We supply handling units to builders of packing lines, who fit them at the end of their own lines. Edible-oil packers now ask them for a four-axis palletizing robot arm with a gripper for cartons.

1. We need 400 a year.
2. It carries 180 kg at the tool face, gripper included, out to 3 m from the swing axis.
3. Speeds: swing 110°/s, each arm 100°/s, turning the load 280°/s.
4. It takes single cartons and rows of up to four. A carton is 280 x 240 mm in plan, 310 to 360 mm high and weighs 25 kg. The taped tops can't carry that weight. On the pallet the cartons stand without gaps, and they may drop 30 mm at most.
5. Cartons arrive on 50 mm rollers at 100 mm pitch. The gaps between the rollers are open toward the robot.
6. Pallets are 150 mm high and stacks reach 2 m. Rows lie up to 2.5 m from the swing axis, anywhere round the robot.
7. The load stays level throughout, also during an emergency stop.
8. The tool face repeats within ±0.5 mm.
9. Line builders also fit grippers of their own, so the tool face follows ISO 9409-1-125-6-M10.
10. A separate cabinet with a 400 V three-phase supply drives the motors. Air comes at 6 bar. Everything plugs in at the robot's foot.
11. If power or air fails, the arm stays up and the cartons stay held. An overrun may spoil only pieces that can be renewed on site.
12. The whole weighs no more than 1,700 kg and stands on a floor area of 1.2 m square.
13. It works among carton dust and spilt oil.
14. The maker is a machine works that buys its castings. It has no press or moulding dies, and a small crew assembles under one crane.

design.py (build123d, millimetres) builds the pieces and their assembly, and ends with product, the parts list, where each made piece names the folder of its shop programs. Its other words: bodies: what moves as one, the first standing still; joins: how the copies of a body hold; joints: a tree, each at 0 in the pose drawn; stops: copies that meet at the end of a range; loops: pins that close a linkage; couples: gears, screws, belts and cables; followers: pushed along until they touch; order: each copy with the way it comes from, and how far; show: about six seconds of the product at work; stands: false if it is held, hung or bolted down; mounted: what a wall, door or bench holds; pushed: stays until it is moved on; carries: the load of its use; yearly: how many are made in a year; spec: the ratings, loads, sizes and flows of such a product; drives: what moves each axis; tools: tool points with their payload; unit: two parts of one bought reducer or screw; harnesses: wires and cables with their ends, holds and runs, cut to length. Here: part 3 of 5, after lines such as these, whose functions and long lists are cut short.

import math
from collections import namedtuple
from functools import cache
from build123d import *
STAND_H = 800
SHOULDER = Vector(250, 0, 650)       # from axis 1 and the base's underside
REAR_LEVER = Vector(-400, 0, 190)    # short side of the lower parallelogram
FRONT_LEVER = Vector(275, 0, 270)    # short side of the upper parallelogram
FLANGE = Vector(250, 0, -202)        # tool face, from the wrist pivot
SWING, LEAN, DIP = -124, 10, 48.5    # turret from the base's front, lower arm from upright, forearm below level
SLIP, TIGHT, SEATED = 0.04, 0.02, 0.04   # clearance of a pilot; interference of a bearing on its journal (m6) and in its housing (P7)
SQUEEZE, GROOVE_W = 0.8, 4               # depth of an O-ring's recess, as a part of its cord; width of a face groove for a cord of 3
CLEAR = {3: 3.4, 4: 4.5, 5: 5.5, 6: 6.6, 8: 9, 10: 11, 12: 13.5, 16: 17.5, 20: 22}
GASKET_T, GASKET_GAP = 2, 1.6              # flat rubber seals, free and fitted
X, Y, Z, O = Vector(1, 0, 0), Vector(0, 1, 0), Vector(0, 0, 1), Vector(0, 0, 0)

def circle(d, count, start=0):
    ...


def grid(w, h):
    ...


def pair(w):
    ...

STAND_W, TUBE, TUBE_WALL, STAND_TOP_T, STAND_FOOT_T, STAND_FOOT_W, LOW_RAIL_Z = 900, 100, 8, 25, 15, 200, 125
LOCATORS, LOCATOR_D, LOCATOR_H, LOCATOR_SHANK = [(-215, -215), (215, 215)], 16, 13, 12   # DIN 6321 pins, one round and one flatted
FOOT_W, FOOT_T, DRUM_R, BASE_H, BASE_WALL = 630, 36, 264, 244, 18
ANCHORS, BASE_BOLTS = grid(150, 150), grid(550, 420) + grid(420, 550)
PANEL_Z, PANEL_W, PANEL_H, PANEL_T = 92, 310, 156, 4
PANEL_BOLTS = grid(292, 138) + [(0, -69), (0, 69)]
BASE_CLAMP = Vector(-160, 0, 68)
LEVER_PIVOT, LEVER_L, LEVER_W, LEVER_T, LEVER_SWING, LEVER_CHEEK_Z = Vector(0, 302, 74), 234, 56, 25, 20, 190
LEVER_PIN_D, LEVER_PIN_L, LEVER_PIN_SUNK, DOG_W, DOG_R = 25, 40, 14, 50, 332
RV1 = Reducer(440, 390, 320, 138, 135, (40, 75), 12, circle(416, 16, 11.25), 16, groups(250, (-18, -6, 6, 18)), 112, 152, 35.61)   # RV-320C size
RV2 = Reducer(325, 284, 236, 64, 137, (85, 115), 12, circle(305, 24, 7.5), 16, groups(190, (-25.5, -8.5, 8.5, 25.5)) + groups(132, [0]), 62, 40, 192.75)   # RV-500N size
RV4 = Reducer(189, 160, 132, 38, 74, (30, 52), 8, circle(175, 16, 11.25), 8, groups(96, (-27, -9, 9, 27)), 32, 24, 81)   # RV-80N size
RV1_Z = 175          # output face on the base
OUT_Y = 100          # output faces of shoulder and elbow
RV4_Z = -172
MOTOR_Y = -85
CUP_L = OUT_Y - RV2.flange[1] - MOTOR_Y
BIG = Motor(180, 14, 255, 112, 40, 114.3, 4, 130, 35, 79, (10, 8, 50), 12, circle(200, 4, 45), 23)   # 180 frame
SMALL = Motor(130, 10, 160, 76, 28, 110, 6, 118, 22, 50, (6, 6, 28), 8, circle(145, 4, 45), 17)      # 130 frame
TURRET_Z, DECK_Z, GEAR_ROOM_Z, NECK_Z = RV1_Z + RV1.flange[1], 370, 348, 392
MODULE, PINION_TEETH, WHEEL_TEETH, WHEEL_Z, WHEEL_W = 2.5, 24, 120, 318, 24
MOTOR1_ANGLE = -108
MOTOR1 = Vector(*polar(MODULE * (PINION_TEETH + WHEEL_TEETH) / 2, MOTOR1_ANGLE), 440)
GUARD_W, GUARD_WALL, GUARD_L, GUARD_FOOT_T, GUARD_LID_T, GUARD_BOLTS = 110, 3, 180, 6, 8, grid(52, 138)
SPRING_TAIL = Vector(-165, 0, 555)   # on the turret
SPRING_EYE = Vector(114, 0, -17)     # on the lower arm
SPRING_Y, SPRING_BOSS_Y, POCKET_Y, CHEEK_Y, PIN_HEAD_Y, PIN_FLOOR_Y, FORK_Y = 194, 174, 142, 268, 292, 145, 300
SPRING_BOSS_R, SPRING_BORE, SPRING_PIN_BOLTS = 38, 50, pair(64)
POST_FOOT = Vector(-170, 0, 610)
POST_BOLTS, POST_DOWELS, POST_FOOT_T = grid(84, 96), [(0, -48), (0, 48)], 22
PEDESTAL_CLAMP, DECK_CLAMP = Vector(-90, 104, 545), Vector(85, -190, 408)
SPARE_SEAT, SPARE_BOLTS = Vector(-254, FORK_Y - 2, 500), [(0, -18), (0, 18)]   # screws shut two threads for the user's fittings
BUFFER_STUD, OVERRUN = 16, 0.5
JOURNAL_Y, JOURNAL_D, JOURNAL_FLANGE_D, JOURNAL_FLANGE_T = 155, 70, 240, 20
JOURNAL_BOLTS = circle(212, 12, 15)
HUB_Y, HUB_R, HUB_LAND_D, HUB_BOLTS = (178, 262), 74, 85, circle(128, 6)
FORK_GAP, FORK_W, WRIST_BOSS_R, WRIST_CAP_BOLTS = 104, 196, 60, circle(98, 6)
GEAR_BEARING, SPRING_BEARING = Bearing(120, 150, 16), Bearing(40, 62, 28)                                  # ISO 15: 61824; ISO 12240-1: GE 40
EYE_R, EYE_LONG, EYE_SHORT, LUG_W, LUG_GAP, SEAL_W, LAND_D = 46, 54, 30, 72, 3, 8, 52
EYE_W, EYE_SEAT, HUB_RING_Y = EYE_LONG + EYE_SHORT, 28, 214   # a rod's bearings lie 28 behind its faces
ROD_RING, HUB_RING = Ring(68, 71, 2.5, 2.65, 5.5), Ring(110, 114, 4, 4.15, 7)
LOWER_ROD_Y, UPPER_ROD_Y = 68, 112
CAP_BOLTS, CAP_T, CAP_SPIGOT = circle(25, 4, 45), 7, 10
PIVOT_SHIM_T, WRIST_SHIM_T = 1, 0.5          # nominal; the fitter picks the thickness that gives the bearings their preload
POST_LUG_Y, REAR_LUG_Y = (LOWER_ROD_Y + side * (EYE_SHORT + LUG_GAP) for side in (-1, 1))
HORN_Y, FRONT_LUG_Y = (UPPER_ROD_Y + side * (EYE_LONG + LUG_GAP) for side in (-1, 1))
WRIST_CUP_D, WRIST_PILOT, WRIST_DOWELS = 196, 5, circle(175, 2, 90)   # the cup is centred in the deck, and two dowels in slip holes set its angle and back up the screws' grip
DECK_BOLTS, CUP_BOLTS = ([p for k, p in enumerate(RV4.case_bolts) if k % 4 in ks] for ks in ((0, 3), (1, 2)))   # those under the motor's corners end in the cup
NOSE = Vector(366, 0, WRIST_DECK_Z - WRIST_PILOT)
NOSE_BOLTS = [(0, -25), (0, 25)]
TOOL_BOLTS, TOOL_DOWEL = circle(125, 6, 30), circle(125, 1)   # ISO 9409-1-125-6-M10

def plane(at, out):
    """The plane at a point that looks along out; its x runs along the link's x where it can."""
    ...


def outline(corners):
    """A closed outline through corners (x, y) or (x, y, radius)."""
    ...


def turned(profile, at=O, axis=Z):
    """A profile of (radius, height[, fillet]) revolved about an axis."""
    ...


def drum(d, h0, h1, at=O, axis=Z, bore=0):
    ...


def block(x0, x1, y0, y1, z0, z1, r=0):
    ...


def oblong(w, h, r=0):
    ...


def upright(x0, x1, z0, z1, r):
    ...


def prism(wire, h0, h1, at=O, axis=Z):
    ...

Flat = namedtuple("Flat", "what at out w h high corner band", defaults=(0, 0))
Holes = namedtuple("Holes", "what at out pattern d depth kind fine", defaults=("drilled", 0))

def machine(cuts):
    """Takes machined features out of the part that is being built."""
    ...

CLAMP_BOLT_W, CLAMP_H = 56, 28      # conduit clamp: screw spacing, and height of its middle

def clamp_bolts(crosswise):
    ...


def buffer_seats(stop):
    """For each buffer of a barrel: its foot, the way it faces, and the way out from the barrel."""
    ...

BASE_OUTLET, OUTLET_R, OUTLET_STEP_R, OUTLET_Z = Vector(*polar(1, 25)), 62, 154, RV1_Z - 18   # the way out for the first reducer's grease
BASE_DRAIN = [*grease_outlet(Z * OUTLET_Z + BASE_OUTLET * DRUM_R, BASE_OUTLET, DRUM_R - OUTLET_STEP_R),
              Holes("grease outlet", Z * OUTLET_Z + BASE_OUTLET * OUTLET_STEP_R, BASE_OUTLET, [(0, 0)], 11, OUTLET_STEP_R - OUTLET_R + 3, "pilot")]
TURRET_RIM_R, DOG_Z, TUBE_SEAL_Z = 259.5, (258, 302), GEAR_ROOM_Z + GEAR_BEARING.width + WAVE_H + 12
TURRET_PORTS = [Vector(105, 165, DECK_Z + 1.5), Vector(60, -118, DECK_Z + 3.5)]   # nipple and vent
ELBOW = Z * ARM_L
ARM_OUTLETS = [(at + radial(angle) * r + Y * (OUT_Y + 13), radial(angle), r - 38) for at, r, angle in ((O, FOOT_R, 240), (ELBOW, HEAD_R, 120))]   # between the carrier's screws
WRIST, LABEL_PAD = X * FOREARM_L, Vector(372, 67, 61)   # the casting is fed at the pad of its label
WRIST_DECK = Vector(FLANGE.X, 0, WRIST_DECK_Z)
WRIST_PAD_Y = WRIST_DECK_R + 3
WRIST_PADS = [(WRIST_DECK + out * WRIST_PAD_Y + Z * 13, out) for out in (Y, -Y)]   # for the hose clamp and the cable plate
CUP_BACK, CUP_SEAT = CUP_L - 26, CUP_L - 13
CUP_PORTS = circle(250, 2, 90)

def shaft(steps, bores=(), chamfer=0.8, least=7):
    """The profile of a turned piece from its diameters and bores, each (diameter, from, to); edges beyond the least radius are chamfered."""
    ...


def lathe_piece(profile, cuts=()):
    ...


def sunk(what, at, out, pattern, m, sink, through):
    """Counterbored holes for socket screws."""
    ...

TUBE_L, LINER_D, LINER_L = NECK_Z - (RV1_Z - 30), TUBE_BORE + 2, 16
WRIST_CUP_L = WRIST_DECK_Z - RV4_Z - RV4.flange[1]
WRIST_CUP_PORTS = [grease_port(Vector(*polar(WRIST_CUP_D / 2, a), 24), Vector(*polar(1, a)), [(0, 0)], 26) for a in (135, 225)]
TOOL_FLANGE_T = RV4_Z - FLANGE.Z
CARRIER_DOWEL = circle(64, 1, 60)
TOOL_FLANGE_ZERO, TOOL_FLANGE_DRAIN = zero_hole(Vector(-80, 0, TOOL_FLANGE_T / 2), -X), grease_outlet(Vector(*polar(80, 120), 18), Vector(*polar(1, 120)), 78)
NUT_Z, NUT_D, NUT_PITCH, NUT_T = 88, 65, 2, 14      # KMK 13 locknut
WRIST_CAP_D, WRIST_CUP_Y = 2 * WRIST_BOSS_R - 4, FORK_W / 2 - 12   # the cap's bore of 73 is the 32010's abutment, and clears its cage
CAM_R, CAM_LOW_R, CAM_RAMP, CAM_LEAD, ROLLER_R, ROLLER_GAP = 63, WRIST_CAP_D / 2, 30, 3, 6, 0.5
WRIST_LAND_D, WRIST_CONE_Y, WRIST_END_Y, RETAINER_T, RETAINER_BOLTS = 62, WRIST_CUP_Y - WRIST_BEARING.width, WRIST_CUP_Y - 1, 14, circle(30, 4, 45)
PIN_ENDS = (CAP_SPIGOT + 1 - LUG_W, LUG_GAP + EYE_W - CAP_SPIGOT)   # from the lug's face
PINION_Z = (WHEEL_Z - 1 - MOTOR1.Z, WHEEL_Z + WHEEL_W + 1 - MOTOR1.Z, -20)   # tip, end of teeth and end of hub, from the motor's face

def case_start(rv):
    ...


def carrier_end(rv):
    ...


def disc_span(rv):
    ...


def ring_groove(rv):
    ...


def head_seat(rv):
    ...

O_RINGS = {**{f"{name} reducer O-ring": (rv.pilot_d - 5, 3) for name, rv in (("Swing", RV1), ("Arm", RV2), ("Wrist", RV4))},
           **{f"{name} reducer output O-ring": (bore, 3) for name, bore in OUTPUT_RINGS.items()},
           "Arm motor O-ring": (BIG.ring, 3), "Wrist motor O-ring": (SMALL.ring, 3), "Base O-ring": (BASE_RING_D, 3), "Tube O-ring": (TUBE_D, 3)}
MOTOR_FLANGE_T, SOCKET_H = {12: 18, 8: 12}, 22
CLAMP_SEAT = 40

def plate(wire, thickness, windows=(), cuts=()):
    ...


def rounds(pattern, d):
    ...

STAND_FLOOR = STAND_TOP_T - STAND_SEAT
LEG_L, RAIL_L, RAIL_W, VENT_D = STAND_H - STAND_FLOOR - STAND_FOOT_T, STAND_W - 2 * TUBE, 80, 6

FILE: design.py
# ---------------------------------------------------------------- connector panel; z runs outward from the base's face
PANEL_SOCKETS, SOCKET_BOLTS = [(-108, -3), (-52, -3)], grid(32, 103)   # 16B bulkhead housings
AIR_INLET, EARTH_STUD, BOARD_AT, WASHER_T, TERMINAL_T = (70, -41), (0, -41), (60, 17), 0.7, 0.8
HATCH_AT, HATCH_BOLTS, HATCH_T = (60, 30), pair(100), 2                # the cells lie behind it, on the board's back
HATCH_WINDOW, HATCH_RIM = (86, 42, 4), (114, 56, 5)
BOARD_W, BOARD_H, BOARD_BOLTS, STANDOFF_L = 138, 74, grid(128, 64), 20
CELL_HOLDERS, HOLDER_PEGS = [(-26, -3.5), (-26, -22.5)], [(2.75, -6), (49.25, 6)]   # AA holders


def about(centres, pattern):
    return [(x + a, y + b) for x, y in centres for a, b in pattern]


CONNECTOR_PANEL_CUTS = [Holes("socket screws", Z * PANEL_T, Z, about(PANEL_SOCKETS, SOCKET_BOLTS) + about([HATCH_AT], HATCH_BOLTS), 4, PANEL_T + 2, "tapped")]


def make_connector_panel(cuts=CONNECTOR_PANEL_CUTS):
    windows = [*(Pos(*p) * oblong(36, 86, 3) for p in PANEL_SOCKETS), *rounds([*PANEL_BOLTS, EARTH_STUD], CLEAR[6]), *rounds([AIR_INLET], 16.5), *rounds(about([BOARD_AT], BOARD_BOLTS), CLEAR[3])]
    return plate(oblong(PANEL_W, PANEL_H, 8), PANEL_T, [*windows, Pos(*HATCH_AT) * oblong(*HATCH_WINDOW)], cuts)


def make_battery_cover():
    return plate(oblong(*HATCH_RIM), HATCH_T, rounds(HATCH_BOLTS, CLEAR[4]))


def make_battery_gasket():
    return plate(oblong(*HATCH_RIM), GASKET_T, [oblong(*HATCH_WINDOW), *rounds(HATCH_BOLTS, CLEAR[4])])


def make_panel_gasket():
    return plate(oblong(PANEL_W, PANEL_H, 8), GASKET_T, [oblong(PANEL_W - 36, PANEL_H - 36, 10), *rounds(PANEL_BOLTS, CLEAR[6])])


def make_panel_socket():
    with BuildPart() as socket:
        add([prism(oblong(43, 113, 4), 0, 4), prism(oblong(43, 93, 5), 4, 29), prism(oblong(34, 84, 3), -PANEL_T - 6, 0)])
        add([drum(7, -26, 26, Vector(0, y, 18), X) for y in (-32, 32)])
        add(prism(oblong(35, 85, 3), 14, 30), mode=Mode.SUBTRACT)
        machine([Holes("screws", Z * 4, Z, SOCKET_BOLTS, CLEAR[4], 5)])
    return socket.part


def make_air_inlet():
    with BuildPart() as union:
        with BuildSketch():
            RegularPolygon(11, 6, major_radius=False)
        extrude(amount=8)
        add(drum(16, -20, 20))
        add(drum(8, -21, 21), mode=Mode.SUBTRACT)
    return union.part


def make_battery_board():
    return plate(oblong(BOARD_W, BOARD_H), 1.6, rounds(BOARD_BOLTS, 3.2) + rounds(about(CELL_HOLDERS, HOLDER_PEGS), 2.6))


# ---------------------------------------------------------------- valves on the wrist; the bracket's origin is under the wrist's nose
VALVE_BRACKET_T, VALVE_BRACKET_R, VALVE_BRACKET_W, VALVE_FOOT, VALVE_X, VALVE_TOP = 5, 5, 130, -14, 30, 205
VALVE_Z, VALVE_BOLTS = 125, grid(108, 100)
VALVE_SOCKET, SWITCH_INPUT, VALVE_INPUTS = Vector(-58, -20, 14), Vector(-58, 25, 14), [Vector(58, y, 14) for y in range(-36, 37, 18)]
VALVE_PORTS = [Vector(y, 76, z) for y in (-28, 0, 28) for z in (32, 52)]


def make_valve_bracket():
    t, r = VALVE_BRACKET_T, VALVE_BRACKET_R
    with BuildPart() as bracket:
        add(prism(outline([(VALVE_FOOT, -t), (VALVE_X, -t, r + t), (VALVE_X, VALVE_TOP), (VALVE_X - t, VALVE_TOP), (VALVE_X - t, 0, r), (VALVE_FOOT, 0)]), -VALVE_BRACKET_W / 2, VALVE_BRACKET_W / 2, O, -Y))
        machine([Holes("foot screws", O, Z, NOSE_BOLTS, CLEAR[8], t + 1), *VALVE_BRACKET_CUTS])
    return bracket.part


VALVE_BRACKET_CUTS = [Holes("valve screws", Vector(VALVE_X, 0, VALVE_Z), X, VALVE_BOLTS, 5, VALVE_BRACKET_T + 2, "tapped")]
FILTER_PORT = [Holes("filter", Vector(0, -60, 32), -Y, [(0, 0)], 16, 12, "tapped")]


def make_valve_island():
    """Three spring-centred 5/3 valves on a manifold with six inputs; y is up, z away from the bracket."""
    with BuildPart() as island:
        add([prism(oblong(122, 120, 4), 0, 5), block(-45, 45, -60, 60, 2, 22, 2), block(-45, 45, -60, -34, 2, 50, 2)])
        add([block(x - 12, x + 12, -30, 64, 18, 64, 2) for x in (-28, 0, 28)])
        add([block(x - 10, x + 10, y - 13, y + 13, 60, 86, 2) for x in (-28, 0, 28) for y in (-14, 44)])
        add([drum(15, -16, 0, port, Y) for port in VALVE_PORTS])
        add([drum(14, -18, 0, VALVE_SOCKET, -X), *(drum(10, -18, 0, at, X * at.X) for at in (SWITCH_INPUT, *VALVE_INPUTS))])
        machine([Holes("screws", Z * 5, Z, VALVE_BOLTS, CLEAR[5], 6), *FILTER_PORT])
    return island.part


CABLE_PLATE_T, WRIST_CLAMP = 10, Vector(-110, 44, 0)
# The slope switch lies behind the cable plate. Its origin is the middle of its roller at rest, and z runs from the plate toward the wrist
SWITCH_AT, SWITCH_T, SWITCH_TRAVEL = Vector(CAM_LOW_R + ROLLER_GAP + ROLLER_R, -WRIST_PAD_Y, 0), 16, 5
SWITCH_BOLTS, SLOPE_SOCKET = about([(32, 0)], [(0, -10), (0, 10)]), Vector(76, 0, SWITCH_T / 2)
CABLE_PLATE_CUTS = [Holes("clamp screws", WRIST_CLAMP + Z * CABLE_PLATE_T, Z, clamp_bolts(True), 6, CABLE_PLATE_T + 2, "tapped"),
                    Holes("switch screws", plane(*WRIST_PADS[1]).to_local_coords(SWITCH_AT) + Z * CABLE_PLATE_T, Z, SWITCH_BOLTS, 4, CABLE_PLATE_T + 2, "tapped"),
                    Holes("screws", Z * CABLE_PLATE_T, Z, pair(CLAMP_BOLT_W), CLEAR[6], CABLE_PLATE_T + 1)]


def make_cable_plate(cuts=CABLE_PLATE_CUTS):
    rim = outline([(40, -13, 6), (40, 13, 6), (-60, 13, 20), (-96, 84, 6), (-124, 84, 6), (-163, 70, 6), (-163, 36, 6), (-124, 2, 10), (-90, -13, 20)])
    return plate(rim, CABLE_PLATE_T, cuts=cuts)


def make_slope_switch():
    axis = Z * (SWITCH_T / 2)
    with BuildPart() as body:
        add([block(24, 66, -15, 15, 0, SWITCH_T, 1), drum(15, 14, 25, axis, X), drum(12, -12, 0, SLOPE_SOCKET, X)])
        add([drum(10.06, 13, 21, axis, X), drum(12.1, 20, 23 + SWITCH_TRAVEL, axis, X)], mode=Mode.SUBTRACT)
        machine([Holes("screws", Z * SWITCH_T, Z, SWITCH_BOLTS, CLEAR[4], SWITCH_T + 1)])
    return body.part


def make_slope_plunger():
    with BuildPart() as plunger:   # roller and plunger are one solid
        add([turned([(0, 2), (5, 2), (5, 20), (6, 20), (6, 23), (0, 23)], Z * (SWITCH_T / 2), X), drum(2 * ROLLER_R, SWITCH_T / 2 - 2, SWITCH_T / 2 + 2)])
    return plunger.part


FILTER_INLET, SWITCH_SOCKET = Vector(0, -42, -92), Vector(0, -52, -40)


def make_air_filter():
    with BuildPart() as bowl:
        add(turned([(0, 10), (8, 10), (8, 0), (12, 0), (12, -70), (32, -70, 3), (32, -116, 3), (28, -118), (28, -190, 16), (6, -192), (6, -202), (0, -202)]))
        add([drum(16, -16, 0, FILTER_INLET, -Y), block(-15, 15, -42, -6, -55, -25, 2), drum(10, -12, 0, SWITCH_SOCKET, -Y)])
        add(turned([(0, 22), (21, 22), (21, 46, 2), (18, 46), (18, 44), (0, 44)], Z * FILTER_INLET.Z, X))   # the gauge
    return bowl.part


# ================================================================ gripper; its origin is the middle of the tool face
SPOOL_DISC_T, SPOOL_L, SPOOL_D, SPOOL_WALL, RIB_W, RIB_T, ADAPTER_W, ADAPTER_T = 14, 59, 89, 6, 28, 8, 180, 15
BEAM_W, BEAM_H, BEAM_X, LONG_BEAM_L, SLOT_W, LIP_T = 40, 80, 140, 800, 8.2, 4.3
BEAM_TOP = -(SPOOL_DISC_T + SPOOL_L + ADAPTER_T)
BEAM_Z, CROSS_BEAM_L = BEAM_TOP - BEAM_H / 2, 2 * BEAM_X + BEAM_W
ADAPTER_BOLTS = [(side * BEAM_X, y) for side in (-1, 1) for y in (-75, -25, 25, 75)]
GUIDE_Y, GUIDE_L, GUIDE_H, GUIDE_BOLTS = 20, 640, 30, [(0, y) for y in range(-300, 301, 60)]   # size 20 profile rail
BLOCKS, BLOCK_BOLTS = [(side * BEAM_X, y) for side in (-1, 1) for y in (-240, -20)], grid(32, 36)
CARRIAGE_Z, CARRIAGE_T, BLOCK_SEAT, SIDE_PLATE_T, GUSSET_T, FORK_STROKE = BEAM_TOP - BEAM_H - GUIDE_H, 8, 2, 6, 5, 300
SIDE_PLATE_Y, SIDE_PLATE_W, SIDE_PLATE_H, DRIVE_LUG_Y, DRIVE_LUG_T = -297, 1220, 370, 50, 10
SIDE_PLATE_TOP, SIDE_PLATE_DROP, SIDE_RIB_W = 245, 130, 20     # half its level top edge, the fall to its ends, and the ribs there
FINGER_BEAM, FINGER_BEAM_L, FINGER_BEAM_Z = (30, 40, 2), 1040, -320   # box tube that leads the fingers' twist to the gussets
FLOAT_FLANGE, FLOAT_PLAY = 4, 0.2   # the piston's nut clamps two bushes, between which the drive lug floats
PISTON_END = LONG_BEAM_L / 2 + DRIVE_LUG_Y - FLOAT_FLANGE - FLOAT_PLAY
FINGER_PITCH = 100
FINGER_XS, FINGER_BOLT_ZS = [FINGER_PITCH * k for k in range(-5, 6)], (-284, -356)
FINGER_W, FINGER_T, FINGER_R, FINGER_TOP, FINGER_DROP, FINGER_REACH = 20, 15, 32, -275, 108, 240
# The stripper stands just over the fingers and holds the cartons back as the fork withdraws
STRIPPER_Y, STRIPPER_W, STRIPPER_H, STRIPPER_T, STRIPPER_GAP = -336, 1100, 200, 5, 5
STRIPPER_Z = CARRIAGE_Z - CARRIAGE_T + FINGER_TOP - FINGER_DROP - FINGER_R + FINGER_T / 2 + STRIPPER_GAP
HANGER_T, HANGER_W, HANGER_BOLTS = 10, 30, about([(-28, 0)], grid(56, 40))
PRESS_BORE, PRESS_DEPTH, PRESS_GUIDE_X, PAD_T = 40, 54, 29, 15
PRESS_X, PRESS_Y, PRESS_Z, PRESS_T = 92, -LONG_BEAM_L / 2 - BEAM_W - PRESS_DEPTH / 2, BEAM_TOP - 162, 8
PRESS_RANGE = (-50, 25)   # cartons 305 to 370 high
# The cylinders stand over the pad's middle, 95 inside the finger tips. A box rib and a pad of soft foam (5 kPa at a quarter) share their force among the cartons.
PRESS_L, PRESS_W, PRESS_RIB, PRESS_RIB_L, PRESS_RIB_Y = 1280, 244, (50, 40, 3), 1200, PRESS_Y + 55
PRESS_RIB_BOLTS = [(x, 0) for x in range(-550, 551, 100)]
PRESS_MOUNT_BOLTS, PRESS_FOOT_BOLTS, FORK_MOUNT_BOLTS = grid(28, 40), pair(92), grid(92, 40)
SENSORS, SENSOR_BOLTS, SENSOR_SOCKET = [(side * 290, PRESS_Y - 10) for side in (-1, 1)], pair(72), Vector(-14, 0, 62)

SPOOL_DISC = shaft([(160, -SPOOL_DISC_T, 0), (80 - SLIP, 0, 5)], [(40, -SPOOL_DISC_T, 5)])
SPOOL_DISC_CUTS = [Holes("tool screws", O, Z, TOOL_BOLTS, CLEAR[10], SPOOL_DISC_T + 0.5, "flat"), Holes("dowel", O, Z, TOOL_DOWEL, 10.1, 11, "flat")]


def make_spool_disc():
    return lathe_piece(SPOOL_DISC, SPOOL_DISC_CUTS)


def make_spool_tube():
    return plate(Wire.make_circle(SPOOL_D / 2), SPOOL_L, rounds([(0, 0)], SPOOL_D - 2 * SPOOL_WALL))


def make_spool_rib():
    return plate(outline([(7, 0), (RIB_W, 0), (RIB_W, SPOOL_L), (7, SPOOL_L), (0, SPOOL_L - 7), (0, 7)]), RIB_T)


ADAPTER_CUTS = [Holes("beam screws", Z * ADAPTER_T, Z, ADAPTER_BOLTS, CLEAR[8], ADAPTER_T + 2)]


def make_adapter_plate(cuts=ADAPTER_CUTS):
    return plate(oblong(CROSS_BEAM_L, ADAPTER_W, 8), ADAPTER_T, rounds(TOOL_BOLTS, 20) + rounds([(0, 0)], 50), cuts)

def beam_section():
    """The outline and the voids of a 40 x 80 slotted profile."""
    slot = [(-SLOT_W / 2, 0), (-SLOT_W / 2, LIP_T), (-10, LIP_T), (-10, 6.5), (-4.5, 12.2)]
    slot += [(-a, b) for a, b in slot[::-1]]
    rim = []
    for turn, half, reach, centres in ((0, BEAM_W / 2, BEAM_H / 2, [0]), (90, BEAM_H / 2, BEAM_W / 2, [-20, 20]), (180, BEAM_W / 2, BEAM_H / 2, [0]), (270, BEAM_H / 2, BEAM_W / 2, [-20, 20])):
        side = [(1.5 - half, 0), *((c + a, b) for c in centres for a, b in slot), (half - 1.5, 0)]
        rim += [tuple(round(v, 2) for v in Vector(a, b - reach).rotate(Axis.Z, turn))[:2] for a, b in side]
    return rim, [about([(0, y)], circle(6.8, 16)) for y in (-20, 20)] + [[(16.5, -6), (16.5, 6), (5, 12), (-5, 12), (-16.5, 6), (-16.5, -6), (-5, -12), (5, -12)]]


BEAM_PORTS = [(0, -20), (0, 20)]
LONG_BEAM_CUTS = [Holes("end screws", Z * (side * LONG_BEAM_L / 2), Z * side, BEAM_PORTS, 8, 24, "tapped") for side in (1, -1)]
BEAM_SINK = 13   # the washers lie on the profile's core, under the slot
CROSS_BEAM_CUTS = [Holes("washer seats", X * (BEAM_W / 2), X, grid(40, 2 * BEAM_X), 17, BEAM_SINK, "flat"),
                   Holes("end screws", X * (BEAM_W / 2 - BEAM_SINK), X, grid(40, 2 * BEAM_X), CLEAR[8], BEAM_W - BEAM_SINK + 0.5, "flat")]


def slotted_beam(length, cuts):
    rim, voids = beam_section()
    with BuildPart() as bar:
        with BuildSketch():
            Polygon(*rim, align=None)
            for void in voids:
                Polygon(*void, align=None, mode=Mode.SUBTRACT)
        extrude(amount=length / 2, both=True)
        machine(cuts)
    return bar.part


def make_long_beam():
    return slotted_beam(LONG_BEAM_L, LONG_BEAM_CUTS)


def make_cross_beam():
    return slotted_beam(CROSS_BEAM_L, CROSS_BEAM_CUTS)


def make_slot_nut(m):
    """z = 0 is the face of the profile; the slot runs along x."""
    with BuildPart() as nut:
        add(prism(outline([(-4.8, -11.6), (4.8, -11.6), (9, -6.3), (9, -LIP_T), (3.95, -LIP_T), (3.95, -1.5), (-3.95, -1.5), (-3.95, -LIP_T), (-9, -LIP_T), (-9, -6.3)]), -11, 11, O, X))
        Cylinder(m / 2, 30, mode=Mode.SUBTRACT)
    return nut.part


def make_guide_rail():
    with BuildPart() as rail:
        add(prism(outline([(-10, 0), (10, 0), (10, 7), (7.5, 10), (10, 13), (10, 17.5), (-10, 17.5), (-10, 13), (-7.5, 10), (-10, 7)]), -GUIDE_L / 2, GUIDE_L / 2, O, -Y))
        machine(sunk("screw", Z * 17.5, Z, GUIDE_BOLTS, 5, 8.5, 17.5))
    return rail.part


BLOCK_TAPS = [Holes("screws", Z * GUIDE_H, Z, BLOCK_BOLTS, 5, 6, "tapped")]


def make_guide_block():
    with BuildPart() as runner:
        add(block(-22, 22, -38, 38, 4.6, GUIDE_H, 1))
        add(prism(outline([(-10.05, 0), (10.05, 0), (10.05, 7), (7.56, 10), (10.05, 13), (10.05, 17.55), (-10.05, 17.55), (-10.05, 13), (-7.56, 10), (-10.05, 7)]), -40, 40, O, -Y), mode=Mode.SUBTRACT)
        machine(BLOCK_TAPS)
    return runner.part


CARRIAGE_L = 374
CARRIAGE_Y = SIDE_PLATE_Y - SIDE_PLATE_T + CARRIAGE_L / 2
CARRIAGE_CUTS = [Flat("block seat", Vector(side * (BEAM_X + 12), CARRIAGE_Y, CARRIAGE_T), Z, 74, CARRIAGE_L + 30, BLOCK_SEAT + 0.5) for side in (-1, 1)]   # milled after welding
CARRIAGE_CUTS += [Holes("block screws", Z * CARRIAGE_T, Z, about(BLOCKS, BLOCK_BOLTS), 6, CARRIAGE_T + 0.5, "flat")]


def make_carriage_plate(cuts=CARRIAGE_CUTS):
    return plate(Pos(0, CARRIAGE_Y) * oblong(336, CARRIAGE_L, 3), CARRIAGE_T + BLOCK_SEAT, [upright(-104, 104, SIDE_PLATE_Y + 24, DRIVE_LUG_Y - 40, 20)], cuts)


def make_side_plate():
    half, windows = SIDE_PLATE_W / 2, []
    rim = outline([(-half, -SIDE_PLATE_H, 6), (half, -SIDE_PLATE_H, 6), (half, -SIDE_PLATE_DROP, 10), (SIDE_PLATE_TOP, 0, 10), (-SIDE_PLATE_TOP, 0, 10), (-half, -SIDE_PLATE_DROP, 10)])
    roof = lambda x: SIDE_PLATE_DROP * (SIDE_PLATE_TOP - abs(x)) / (half - SIDE_PLATE_TOP) - 20   # the top windows slant with the edge
    for k, rows in ((0.5, 5), (2.5, 5), (3.5, 5), (4.5, 4), (5.5, 4)):                            # finger pitches from the middle, and windows; the gussets stand at 1.5
        for x, z in ((side * FINGER_PITCH * k, 26 - SIDE_PLATE_H + 64 * row) for row in range(rows) for side in (-1, 1)):
            windows.append(outline([(x - 30, z, 5), (x + 30, z, 5), *((a, min(z + 44, roof(a)), 5) for a in (x + 30, x - 30))]))
    return plate(rim, SIDE_PLATE_T, windows + rounds([(x, z) for x in FINGER_XS for z in FINGER_BOLT_ZS], CLEAR[6]))


def make_side_rib():
    return plate(outline([(0, 10 - SIDE_PLATE_H), (SIDE_RIB_W, 10 - SIDE_PLATE_H, 6), (SIDE_RIB_W, -SIDE_PLATE_DROP - 5, 6), (0, -SIDE_PLATE_DROP - 5)]), GUSSET_T)


def lying_tube(section, length, cuts=()):
    """A box tube along x: its width, height and wall."""
    w, h, wall = section
    with BuildPart() as tube:
        with BuildSketch(Plane.YZ):
            RectangleRounded(w, h, wall + 1)
            RectangleRounded(w - 2 * wall, h - 2 * wall, 1, mode=Mode.SUBTRACT)
        extrude(amount=length / 2, both=True)
        machine(cuts)
    return tube.part


END_PLUG_HEAD, END_PLUG_DEEP, END_PLUG_WALL = 3, 12, 2.5


def make_end_plug(section):
    w, h, wall = section
    inner = (w - 2 * wall, h - 2 * wall)
    with BuildPart() as plug:   # without its ribs
        add([prism(oblong(w, h, wall + 1), 0, END_PLUG_HEAD), prism(oblong(*inner, 1.5), -END_PLUG_DEEP, 0)])
        add(prism(oblong(*(side - 2 * END_PLUG_WALL for side in inner), 1), -END_PLUG_DEEP, 0), mode=Mode.SUBTRACT)
    return plug.part


PRESS_RIB_CUTS = [Holes(what, out * (PRESS_RIB[1] / 2), out, PRESS_RIB_BOLTS, d, PRESS_RIB[2] + 2) for what, out, d in (("key holes", Z, 12), ("screws", -Z, CLEAR[6]))]


def make_press_rib():
    return lying_tube(PRESS_RIB, PRESS_RIB_L, PRESS_RIB_CUTS)


def make_finger_beam():
    return lying_tube(FINGER_BEAM, FINGER_BEAM_L)


def make_gusset():
    return plate(outline([(8, 0), (0, -8), (0, 10 - SIDE_PLATE_H), (35, 10 - SIDE_PLATE_H, 6), (55, -300, 40), (55, -90, 60), (310, -16, 10), (310, 0)]), GUSSET_T)


def make_stripper():
    return plate(Pos(0, STRIPPER_H / 2) * oblong(STRIPPER_W, STRIPPER_H, 10), STRIPPER_T)


def make_hanger():
    """Its origin lies over its leg, at the middle of the beam's height."""
    w, low = HANGER_W / 2, CARRIAGE_Z - CARRIAGE_T + FINGER_BEAM_Z + FINGER_BEAM[1] / 2 + 8 - BEAM_Z
    return plate(outline([(w, low), (w, 36, 6), (-71, 36, 6), (-71, -36, 10), (-w, -46, 10), (-w, low)]), HANGER_T, rounds(HANGER_BOLTS, CLEAR[8]))


def make_drive_lug():
    high = BEAM_Z - CARRIAGE_Z - BLOCK_SEAT
    return plate(outline([(-45, 0), (45, 0), (24, high + 26, 12), (-24, high + 26, 12)]), DRIVE_LUG_T, rounds([(0, high)], 25))


FLOATING_BUSH = shaft([(36, -FLOAT_FLANGE, 0), (22, 0, DRIVE_LUG_T / 2 + FLOAT_PLAY)], [(16.5, -FLOAT_FLANGE, DRIVE_LUG_T / 2 + FLOAT_PLAY)], 0.4)


def make_floating_bush():
    return lathe_piece(FLOATING_BUSH)


FINGER_CUTS = [Holes("screws", Y * (FINGER_T / 2), Y, [(0, FINGER_TOP - z) for z in FINGER_BOLT_ZS], 6, FINGER_T + 3, "tapped")]


def make_finger():
    t, low = FINGER_T / 2, -FINGER_DROP - FINGER_R
    with BuildPart() as finger:
        add(prism(outline([(t, 0), (-t, 0), (-t, low + t, FINGER_R - t), (-FINGER_R - FINGER_REACH, low + t), (-FINGER_R - FINGER_REACH, low - t), (t, low - t, FINGER_R + t)]), -FINGER_W / 2, FINGER_W / 2, O, X))
        machine(FINGER_CUTS)
    return finger.part


FORK_CYLINDER_L = 118 + FORK_STROKE


def make_fork_cylinder():
    """ISO 15552, 50 bore, on a rear flange drilled for slots 40 apart."""
    with BuildPart() as tube:
        add([prism(oblong(112, 66, 4), 0, 14), prism(oblong(60, 60, 14), 12, FORK_CYLINDER_L - 1)])
        add([prism(oblong(65, 65, 6), z, z + 32) for z in (12, FORK_CYLINDER_L - 32)])
        add([*(drum(15, 20, 46, Z * z, X) for z in FORK_PORTS), block(-36, -28, -5, 5, 50, FORK_CYLINDER_L - 36, 1), drum(10, -14, 0, FORK_SWITCH, -X)])
        add([drum(50, 50, 80 + FORK_STROKE), drum(20.1, 60, FORK_CYLINDER_L + 1)], mode=Mode.SUBTRACT)
        machine([Holes("screws", Z * 14, Z, FORK_MOUNT_BOLTS, CLEAR[8], 15)])
    return tube.part


FORK_PORTS, FORK_SWITCH = (30, FORK_CYLINDER_L - 16), Vector(-46, 0, 60)   # a port in each end cap; the socket of the two end switches


def make_fork_piston():
    return lathe_piece(shaft([(49.9, 50, 80), (20, 80, PISTON_END - 8), (26, PISTON_END - 8, PISTON_END), (16, PISTON_END, PISTON_END + 42)]))


PRESS_BODY, PRESS_PISTON = (-60, 120), (76, 88)   # from the cross beam's middle
PRESS_PORTS, PRESS_SWITCH = [Vector(0, -PRESS_DEPTH / 2 - 14, z) for z in (88, 48)], Vector(0, -16, PRESS_BODY[1] + 10)


def make_press_cylinder():
    """A guided cylinder of 75 stroke, with switches for "up" and "on the cartons"."""
    half = PRESS_DEPTH / 2
    with BuildPart() as body:
        add([block(-39, 39, -half, half, *PRESS_BODY, 3), drum(10, -12, 0, PRESS_SWITCH), *(drum(15, -16, 0, port, -Y) for port in PRESS_PORTS)])
        add([block(x - 2, x + 2, -half - 1, 3 - half, -70, 130) for x in (-26, 26)], mode=Mode.SUBTRACT)
        add([drum(PRESS_BORE, PRESS_PISTON[0] + PRESS_RANGE[0], PRESS_PISTON[1] + PRESS_RANGE[1]), drum(16.1, -70, 30),
             *(drum(12.06, -70, 130, X * (side * PRESS_GUIDE_X)) for side in (-1, 1))], mode=Mode.SUBTRACT)
        machine([Holes("screws", Y * -half, -Y, PRESS_MOUNT_BOLTS, CLEAR[5], PRESS_DEPTH + 1)])
    return body.part


def make_press_piston():
    low = PRESS_Z + PRESS_T - BEAM_Z
    with BuildPart() as ram:
        add([prism(oblong(108, 40, 4), low, low + 9), drum(16, low + 1, PRESS_PISTON[0] + 1), drum(PRESS_BORE - 0.1, *PRESS_PISTON),
             *(drum(12, low + 1, 130, X * (side * PRESS_GUIDE_X)) for side in (-1, 1))])
        machine([Holes("screws", Z * (low + 9), Z, PRESS_FOOT_BOLTS, CLEAR[5], 10)])
    return ram.part


PRESS_FEET = [(side * PRESS_X, PRESS_Y) for side in (-1, 1)]
PRESS_PLATE_CUTS = [Holes("screws", Z * PRESS_T, Z, about(PRESS_FEET, PRESS_FOOT_BOLTS) + about(SENSORS, SENSOR_BOLTS), 5, PRESS_T + 2, "tapped"),
                    Holes("rib screws", Vector(0, PRESS_RIB_Y, PRESS_T), Z, PRESS_RIB_BOLTS, 6, PRESS_T + 2, "tapped")]


def make_press_plate(cuts=PRESS_PLATE_CUTS):
    return plate(Pos(0, PRESS_Y) * oblong(PRESS_L, PRESS_W, 10), PRESS_T, rounds(SENSORS, 24), cuts)


def make_press_pad():
    return plate(Pos(0, PRESS_Y) * oblong(PRESS_L - 10, PRESS_W - 10, 6), PAD_T, rounds(SENSORS, 30))


def make_carton_sensor():
    with BuildPart() as sensor:
        add([prism(oblong(88, 46, 4), 0, 5), block(-28, 28, -23, 23, 0, 54, 3), drum(12, -12, 0, SENSOR_SOCKET)])
        machine([Holes("screws", Z * 5, Z, SENSOR_BOLTS, CLEAR[5], 6), Holes("lens", O, -Z, [(0, 0)], 20, 2, "flat")])
    return sensor.part


# ================================================================ where everything stands, in the order of assembly
FLOOR = Location()
ON_BASE = Pos(0, 0, STAND_H)
ON_TURRET = ON_BASE * Rot(0, 0, SWING)
ON_ARM = ON_TURRET * Pos(SHOULDER) * Rot(0, LEAN, 0)
ON_BRACKET = ON_ARM * Pos(ELBOW) * Rot(0, -LEAN, 0)
ON_FOREARM = ON_BRACKET * Rot(0, DIP, 0)
ON_WRIST = ON_FOREARM * Pos(WRIST) * Rot(0, -DIP, 0)
ON_TOOL = ON_WRIST * Pos(FLANGE) * Rot(0, 0, -SWING)
PLACES, BODIES, JOINS, SCREWS = {}, {"base": []}, [], {}


def on(frame, at=O, out=Z, turn=0):
    return frame * plane(at, out).location * Rot(0, 0, turn)


def each(frame, pattern, z=0, out=Z, turn=0):
    return [on(frame, Vector(a, b, z), out, turn) for a, b in pattern]


def point(frame, at=O):
    return [round(v, 4) for v in (frame * Pos(Vector(at))).position]


def way(frame, out=Z):
    return [round(v, 7) for v in (frame * Pos(Vector(out).normalized())).position - frame.position]


def place(piece, body, *places):
    """Adds copies of a piece to a body, and gives their names."""
    known = PLACES.setdefault(piece, [])
    names = [f"{piece}-{len(known) + k + 1}" for k in range(len(places))]
    known += places
    BODIES.setdefault(body, []).extend(names)
    return names


def last(piece, back=0):
    return f"{piece}-{len(PLACES[piece]) - back}"


def step(names, frame=FLOOR, out=Z, travel=120):
    return {"put": names, "from": way(frame, out), "travel": travel}


def put(piece, body, *places, out=Z, travel=120, join=None):
    """Puts copies in along their own z, or along out; join is (kind, copies)."""
    names = place(piece, body, *places)
    JOINS.extend([name, other, join[0]] for name in names for other in (join[1:] if join else ()))
    return step(names, places[0], out, travel)


def screw(m, length, body, frame, pattern=((0, 0),), z=0, out=Z):
    SCREWS[f"Screw M{m}x{length}"] = (m, length)
    return put(f"Screw M{m}x{length}", body, *each(frame, pattern, z, out), travel=length + 5)


def group(name, steps, frame=FLOOR, out=Z, travel=250):
    return [{"group": name, "steps": steps}, step(["@" + name], frame, out, travel)]


def reducer(name, rv, case_body, case_at, carrier_body, carrier_at):
    z0, z1 = disc_span(rv)
    parts = (place(name + " case", case_body, case_at) + place(name + " carrier", carrier_body, carrier_at)
             + place(name + " main bearing", case_body, on(case_at, Z * z0, -Z), on(case_at, Z * z1)) + place(name + " seal", case_body, on(case_at, Z * case_start(rv)))
             + place(name + " front disc", carrier_body, carrier_at) + place(name + " rear disc", carrier_body, carrier_at)
             + place(name + " crankshaft", carrier_body, *each(carrier_at, circle(2 * rv.crank_r, 3))))
    return [step(parts, case_at, travel=250), put(name + " O-ring", case_body, on(case_at, Z * ring_groove(rv)))]


def face_ring(piece, body, face):
    """Lays an O-ring into its recess under a face."""
    return put(piece, body, on(face, Z * (-SQUEEZE * O_RINGS[piece][1] / 2)), travel=30)


def grease_steps(body, inlet, vent):
    return [put("Grease nipple", body, inlet, travel=20), put("Vent plug", body, vent, travel=20)]


def end_plugs(tube, body, middle, length):
    return [put(tube + " plug", body, middle * Rot(0, 0, turn) * Plane.YZ.offset(length / 2).location, travel=20, join=("press", tube + "-1")) for turn in (0, 180)]


def outlet_plug(body, frame, at, out):
    return put("Outlet plug", body, on(frame, at - out * 2, out), travel=20)


def servo(name, motor, body, rotor_body, at, gear, gear_seat, gear_screw, turn=0):
    """A motor with its gear keyed and screwed on."""
    shaft_at = at * Rot(0, 0, turn)
    parts = [copy for part in ("frame", "stator", "brake", "encoder") for copy in place(f"{name} {part}", body, at)] + place(name + " rotor", rotor_body, shaft_at)
    return [step(parts), put(name + " key", rotor_body, shaft_at, out=X, travel=20, join=("press", last(name + " rotor"))), put(gear, rotor_body, shaft_at, out=-Z),
            screw(motor.bolt_m, gear_screw, rotor_body, shaft_at, z=gear_seat, out=-Z)]


def motor_screws(motor, body, at):
    return screw(motor.bolt_m, {12: 35, 8: 25}[motor.bolt_m], body, at, motor.bolts, MOTOR_FLANGE_T[motor.bolt_m])


def tapered(name, cup_body, housing, cone_body, journal, at, out=Z):
    """A tapered roller bearing, its cup pressed into the housing and its cone onto the journal."""
    cup, cone = place(name + " cup", cup_body, at), place(name + " cone", cone_body, at)
    JOINS.extend([[*cup, housing, "press"], [*cone, journal, "press"]])
    return step(cup + cone, at, out)


def clamp(piece, body, at):
    return [put(piece, body, at, travel=30), screw(6, 50, body, at, pair(CLAMP_BOLT_W), CLAMP_SEAT)]


def stand_steps():
    corners, steps = circle((STAND_W - TUBE) * math.sqrt(2), 4, 45), [put("Stand top", "base", Pos(0, 0, STAND_H - STAND_FLOOR))]
    steps.append(put("Stand leg", "base", *(Pos(x, y, STAND_FOOT_T) * Rot(0, 0, 0 if y > 0 else 180) for x, y in corners), out=-Z, join=("weld", "Stand top-1")))
    for z in (STAND_H - STAND_FLOOR - TUBE / 2, LOW_RAIL_Z):
        for k in range(4):
            at = Rot(0, 0, 90 * k) * on(FLOOR, Vector(-RAIL_L / 2, (STAND_W - TUBE) / 2, z), X)
            steps.append(put("Stand rail", "base", at, out=X, join=("weld", f"Stand leg-{k + 1}", f"Stand leg-{(k + 1) % 4 + 1}", *["Stand top-1"] * (z > LOW_RAIL_Z))))
    steps += [put("Stand foot", "base", Pos(x, y, 0), out=-Z, join=("weld", f"Stand leg-{k + 1}")) for k, (x, y) in enumerate(corners)]
    steps += [put(piece, "base", at, travel=30, join=("press", "Stand top-1")) for piece, at in zip(("Round locating pin", "Flatted locating pin"), each(ON_BASE, LOCATORS, turn=45))]
    return [*group("stand", steps), {"put": place("Anchor bolt", "base", *each(FLOOR, about(corners, ANCHORS), STAND_FOOT_T)), "path": [[0, 0, STAND_FOOT_T + 1], [STAND_W + 300, 0, 0]]}]


BASE_CLAMP_AT = on(ON_BASE, BASE_CLAMP, -Z, 90)
MOTOR1_AT = on(ON_TURRET, MOTOR1, Z, -90)


def swing_steps():
    case_at, carrier_at, tube_at = on(ON_TURRET, Z * RV1_Z), on(ON_BASE, Z * RV1_Z), on(ON_BASE, Z * (RV1_Z - 30))

    def gear_bearing(z, body):
        rings = place("Gear bearing outer", body, on(ON_BASE, Z * z)) + place("Gear bearing inner", "centre gear", on(ON_BASE, Z * z))
        JOINS.append([rings[1], "Centre gear-1", "press"])
        return step(rings)

    base = [put("Base", "base", ON_BASE), outlet_plug("base", ON_BASE, BASE_DRAIN[0].at, BASE_OUTLET), face_ring("Base O-ring", "base", carrier_at), face_ring("Tube O-ring", "base", on(tube_at, O, -Z)),
            put("Cable tube", "base", tube_at, out=-Z, travel=420), screw(6, 16, "base", tube_at, circle(122, 4, 45), -6, -Z),
            *(put("Tube liner", "base", on(tube_at, Z * z, out), travel=30, join=("press", "Cable tube-1")) for z, out in ((-6, -Z), (TUBE_L, Z))), *clamp("Trunk clamp", "base", BASE_CLAMP_AT),
            put("Stop lever", "stop lever", on(ON_BASE, LEVER_PIVOT, Y, 180 + LEVER_SWING), travel=50), put("Lever pin", "base", on(ON_BASE, LEVER_PIVOT - Y * LEVER_PIN_SUNK, Y))]
    JOINS.extend([last("Tube liner", back), "Cable tube-1", "snap"] for back in (1, 0))
    gearing = [*reducer("Swing reducer", RV1, "turret", case_at, "base", carrier_at), gear_bearing(RV1_Z + carrier_end(RV1) - GEAR_BEARING.width, "base"),
               put("Centre gear", "centre gear", on(ON_TURRET, turn=MOTOR1_ANGLE)), gear_bearing(GEAR_ROOM_Z, "turret")]
    turret = [put("Turret", "turret", ON_TURRET), put("Tube seal", "turret", on(ON_TURRET, Z * TUBE_SEAL_Z, -Z), travel=160, join=("press", "Turret-1")),
              put("Wave spring", "turret", on(ON_TURRET, Z * (GEAR_ROOM_Z + GEAR_BEARING.width)), out=-Z, travel=160),
              *group("swing gearing", gearing, out=-Z), screw(12, 55, "turret", case_at, RV1.case_bolts, RV1.flange[0], -Z)]
    return [*group("base", base), screw(20, 50, "base", ON_BASE, BASE_BOLTS, FOOT_T - 6), *group("turret", turret, travel=300),
            screw(16, 55, "base", carrier_at, RV1.out_bolts, -30, -Z), *grease_steps("turret", *(on(ON_TURRET, at) for at in TURRET_PORTS)), face_ring("Arm motor O-ring", "turret", MOTOR1_AT),
            *group("swing motor", servo("Arm motor", BIG, "turret", "swing rotor", MOTOR1_AT, "Pinion", PINION_Z[0] + 14, 50, MOTOR1_ANGLE + 90 + 180 / PINION_TEETH)),
            motor_screws(BIG, "turret", MOTOR1_AT)]


GUARD_TOP = on(ON_TURRET, Z * (NECK_Z + GUARD_FOOT_T + GUARD_L + GUARD_LID_T))


def guard_steps():
    foot = on(ON_TURRET, Z * NECK_Z)
    guard = [put("Guard foot", "turret", foot), put("Guard tube", "turret", on(foot, Z * GUARD_FOOT_T), join=("weld", "Guard foot-1")),
             put("Guard lid", "turret", on(GUARD_TOP, Z * -GUARD_LID_T), join=("weld", "Guard tube-1"))]
    return [{"group": "guard", "steps": guard}, {"put": ["@guard"], "path": [[0, 0, 10], [170 * v for v in way(ON_TURRET, Y)], [0, 0, 500]]},
            screw(6, 16, "turret", foot, GUARD_BOLTS, GUARD_FOOT_T), *clamp("Cable clamp", "turret", on(ON_TURRET, PEDESTAL_CLAMP, X)), *clamp("Lead clamp", "turret", on(ON_TURRET, DECK_CLAMP)),
            screw(6, 12, "turret", on(ON_TURRET, SPARE_SEAT, Y), SPARE_BOLTS)]


MOTOR2_AT, MOTOR3_AT = on(ON_TURRET, SHOULDER + Y * MOTOR_Y, -Y, -90), on(ON_FOREARM, Y * MOTOR_Y, -Y)


def arm_joint_steps(name, body, barrel_at, hub_at, motor_at, stop, link):
    """Shoulder or elbow: the reducer goes into the barrel, its carrier is bolted through to the lower arm, and the cup clamps its case."""
    case_at, carrier_at = on(barrel_at, Y * OUT_Y, -Y), on(hub_at, Y * OUT_Y, -Y)
    cup_at = on(case_at, Z * RV2.flange[1])
    gearing = group(name + " gearing", reducer("Arm reducer", RV2, body, case_at, "lower arm", carrier_at), case_at)
    gearing += [put(name.capitalize() + " buffer", body, on(barrel_at, foot, out), travel=BUFFER_STUD + 4) for foot, out, _ in buffer_seats(stop)]
    seal = [face_ring("Arm reducer output O-ring", "lower arm", carrier_at), outlet_plug("lower arm", ON_ARM, *ARM_OUTLETS[body != "turret"][:2])]
    steps = [*gearing, *group("lower arm", [link, *seal], ON_ARM, Y, 400)] if body == "turret" else [*seal, *group("forearm", [link, *gearing], case_at)]
    steps += [screw(16, 140, "lower arm", carrier_at, RV2.out_bolts, head_seat(RV2)), put("Motor cup", body, cup_at), screw(12, 110, body, cup_at, RV2.case_bolts, CUP_SEAT),
              *grease_steps(body, *each(cup_at, CUP_PORTS, CUP_L)), face_ring("Arm motor O-ring", body, motor_at),
              *group(name + " motor", servo("Arm motor", BIG, body, name + " rotor", motor_at, "Arm input gear", -BIG.shaft_l - 20, 40), motor_at), motor_screws(BIG, body, motor_at)]
    return steps


SPRING_TAIL_AT, SPRING_EYE_AT = point(ON_TURRET, SPRING_TAIL + Y * SPRING_Y), point(ON_ARM, SPRING_EYE + Y * SPRING_Y)
SPRING_LINE = SHOULDER + SPRING_EYE.rotate(Axis.Y, LEAN) - SPRING_TAIL


def balancer_steps():
    tail = ON_TURRET * Pos(SPRING_TAIL + Y * SPRING_Y) * Rot(0, math.degrees(math.atan2(SPRING_LINE.X, SPRING_LINE.Z)), 0)
    ends = [("Rear spring pin", "turret", on(ON_TURRET, SPRING_TAIL, Y), "cylinder"), ("Front spring pin", "lower arm", on(ON_ARM, SPRING_EYE, Y), "rod")]
    spring = [step(place("Gas spring cylinder", "spring cylinder", tail) + place("Gas spring rod", "spring rod", tail * Pos(0, 0, SPRING_LINE.length)))]
    for _, body, at, part in ends:
        rings = place("Spring bearing outer", "spring " + part, on(at, Z * SPRING_Y)) + place("Spring bearing inner", body, on(at, Z * SPRING_Y))
        JOINS.append([rings[0], f"Gas spring {part}-1", "press"])
        spring.append(step(rings, at, travel=40))
    steps = [*(put("Spring bush", body, on(at, Z * PIN_FLOOR_Y), travel=200) for _, body, at, _ in ends),
             {"group": "balancer", "steps": spring}, {"put": ["@balancer"], "path": [[116 * v for v in way(tail, -X)], [750 * v for v in way(tail, -Z)]]}]
    for piece, body, at, _ in ends:
        steps += [put("Spring bush", body, on(at, Z * (SPRING_Y + SPRING_BEARING.width / 2)), travel=200),
                  put(piece, body, on(at, Z * PIN_HEAD_Y), travel=200), screw(6, 16, body, at, SPRING_PIN_BOLTS, PIN_HEAD_Y + 5)]
    foot = on(ON_TURRET, POST_FOOT)
    return steps + [put("Dowel", "turret", *each(foot, POST_DOWELS, -10), travel=30, join=("press", "Turret-1")), put("Levelling post", "turret", foot), screw(12, 40, "turret", foot, POST_BOLTS, POST_FOOT_T)]


MOTOR4_AT = on(ON_WRIST, WRIST_DECK, Z, -90)


def wrist_steps():
    case_at, carrier_at = on(ON_WRIST, Vector(FLANGE.X, 0, RV4_Z)), on(ON_TOOL, Z * TOOL_FLANGE_T)
    cup_at = on(case_at, Z * RV4.flange[1])
    flange = [put("Tool flange", "tool", ON_TOOL), face_ring("Wrist reducer output O-ring", "tool", carrier_at), outlet_plug("tool", ON_TOOL, TOOL_FLANGE_DRAIN[0].at, TOOL_FLANGE_DRAIN[0].out),
              put("Dowel", "tool", *each(carrier_at, CARRIER_DOWEL, -10), travel=30, join=("press", "Tool flange-1"))]
    drive = [*reducer("Wrist reducer", RV4, "wrist", case_at, "tool", carrier_at), *group("flange", flange, out=-Z), screw(8, 75, "tool", carrier_at, RV4.out_bolts, head_seat(RV4)),
             put("Wrist cup", "wrist", cup_at), screw(8, 40, "wrist", case_at, CUP_BOLTS, RV4.flange[0], -Z),
             put("Dowel", "wrist", *each(cup_at, WRIST_DOWELS, WRIST_CUP_L - 10), travel=30, join=("press", "Wrist cup-1")),
             *grease_steps("wrist", *(on(cup_at, port.at, port.out) for port in WRIST_CUP_PORTS)), face_ring("Wrist motor O-ring", "wrist", MOTOR4_AT),
             *group("wrist motor", servo("Wrist motor", SMALL, "wrist", "flange rotor", MOTOR4_AT, "Wrist input gear", -SMALL.shaft_l - 20, 35)), motor_screws(SMALL, "wrist", MOTOR4_AT)]
    wrist = [put("Wrist body", "wrist", ON_WRIST), *group("wrist drive", drive, out=-Z), screw(8, 100, "wrist", case_at, DECK_BOLTS, RV4.flange[0], -Z)]
    right, cone_face = on(ON_WRIST, O, -Y), WRIST_CUP_Y - 0.2
    steps = [*group("wrist", wrist, ON_FOREARM, X), put("Wrist shaft", "wrist", on(ON_WRIST, O, Y), travel=200), put("Wrist spacer", "wrist", right)]
    sides = [on(ON_FOREARM, WRIST, out) for out in (Y, -Y)]
    for side in sides:
        steps += [put("Wrist seal", "forearm", on(side, Z * (FORK_GAP / 2 + 2)), join=("press", "Forearm-1")),
                  tapered("Wrist bearing", "forearm", "Forearm-1", "wrist", "Wrist shaft-1", on(side, Z * WRIST_CUP_Y, -Z), -Z)]
    steps += [put("Wrist retainer", "wrist", on(right, Z * cone_face)), screw(8, 25, "wrist", right, RETAINER_BOLTS, cone_face + RETAINER_T - 8)]
    for piece, side in zip(("Wrist cap", "Cam cap"), sides):
        cap = on(side, Z * (FORK_W / 2 + WRIST_SHIM_T))
        steps += [put("Wrist shim", "forearm", on(side, Z * (FORK_W / 2))), put(piece, "forearm", cap), screw(6, 16, "forearm", cap, WRIST_CAP_BOLTS, 5)]
    return steps


def cap_steps(body, at):
    return [put("Pivot cap", body, at, travel=40), screw(8, 25, body, at, CAP_BOLTS, CAP_T - 8)]


def eye_steps(rod_copy, rod_body, body, face):
    """Two rings, two opposed bearings, their seals, the pin, and the cap that preloads them as it seats on its shim; face is the lug's, looking at the rod."""
    pin, far = f"Rod pin-{len(PLACES.get('Rod pin', ())) + 1}", LUG_GAP + EYE_W
    return [*(put("Rod retaining ring", rod_body, on(face, Z * z, out), travel=EYE_SEAT + 10, join=("snap", rod_copy)) for z, out in ((LUG_GAP + EYE_SEAT + ROD_RING.t, -Z), (far - EYE_SEAT - ROD_RING.t, Z))),
            tapered("Rod bearing", rod_body, rod_copy, body, pin, on(face, Z * (LUG_GAP + EYE_SEAT), -Z)), tapered("Rod bearing", rod_body, rod_copy, body, pin, on(face, Z * (far - EYE_SEAT))),
            *(put("Rod seal", rod_body, on(face, Z * z, out), out=-Z, join=("press", rod_copy)) for z, out in ((LUG_GAP, Z), (far, -Z))),
            put("Rod pin", body, face, out=-Z), put("Pivot shim", body, on(face, Z * PIN_ENDS[1]), travel=30), *cap_steps(body, on(face, Z * (far + PIVOT_SHIM_T)))]


LUGS = [("turret", on(ON_TURRET, SHOULDER + REAR_LEVER + Y * POST_LUG_Y, Y)), ("bracket", on(ON_BRACKET, REAR_LEVER + Y * REAR_LUG_Y, -Y)),
        ("bracket", on(ON_BRACKET, FRONT_LEVER + Y * FRONT_LUG_Y, -Y)), ("wrist", on(ON_WRIST, FRONT_LEVER + Y * HORN_Y, Y))]


def linkage_steps():
    journal, hub = on(ON_ARM, ELBOW + Y * JOURNAL_Y, Y), on(ON_BRACKET, O, Y)
    steps = [put("Elbow journal", "lower arm", journal), screw(10, 25, "lower arm", journal, JOURNAL_BOLTS, JOURNAL_FLANGE_T - 10)]
    for piece, at, lugs in (("Lower rod", ON_TURRET * Pos(SHOULDER + REAR_LEVER + Y * LOWER_ROD_Y) * Rot(0, LEAN - 90, 0), LUGS[:2]),
                            ("Upper rod", ON_BRACKET * Pos(FRONT_LEVER + Y * UPPER_ROD_Y) * Rot(0, DIP, 0), LUGS[2:])):
        link = [put(piece, piece.lower(), at)] + [s for body, face in lugs for s in eye_steps(piece + "-1", piece.lower(), body, face)]
        steps += group(piece.lower(), link, hub)
    bracket = [put("Elbow bracket", "bracket", ON_BRACKET), put("Hub retaining ring", "bracket", on(hub, Z * HUB_RING_Y), travel=60, join=("snap", "Elbow bracket-1")),
               tapered("Hub bearing", "bracket", "Elbow bracket-1", "lower arm", "Elbow journal-1", on(hub, Z * HUB_RING_Y, -Z)),
               put("Hub seal", "bracket", on(hub, Z * HUB_Y[0]), out=-Z, join=("press", "Elbow bracket-1"))]
    steps += [*group("bracket", bracket, hub), tapered("Hub bearing", "bracket", "Elbow bracket-1", "lower arm", "Elbow journal-1", on(hub, Z * (HUB_RING_Y + HUB_RING.t))),
              put("Locknut", "lower arm", on(journal, Z * NUT_Z)), put("Hub cap", "bracket", on(hub, Z * HUB_Y[1])), screw(6, 16, "bracket", hub, HUB_BOLTS, HUB_Y[1] + 5)]
    return steps + [s for body, face in LUGS for s in cap_steps(body, on(face, Z * -LUG_W, -Z))]


VALVES_AT = on(ON_WRIST, NOSE + Vector(VALVE_X, 0, VALVE_Z), X)
FILTER_AT = ON_WRIST * Pos(NOSE + Vector(VALVE_X + 32, 0, VALVE_Z - 60))

FORK_CYLINDER_AT = on(ON_TOOL, Vector(0, -LONG_BEAM_L / 2, BEAM_Z), Y)
PRESS_ATS, SENSOR_ATS = each(ON_TOOL, PRESS_FEET, BEAM_Z), each(ON_TOOL, SENSORS, PRESS_Z + PRESS_T)
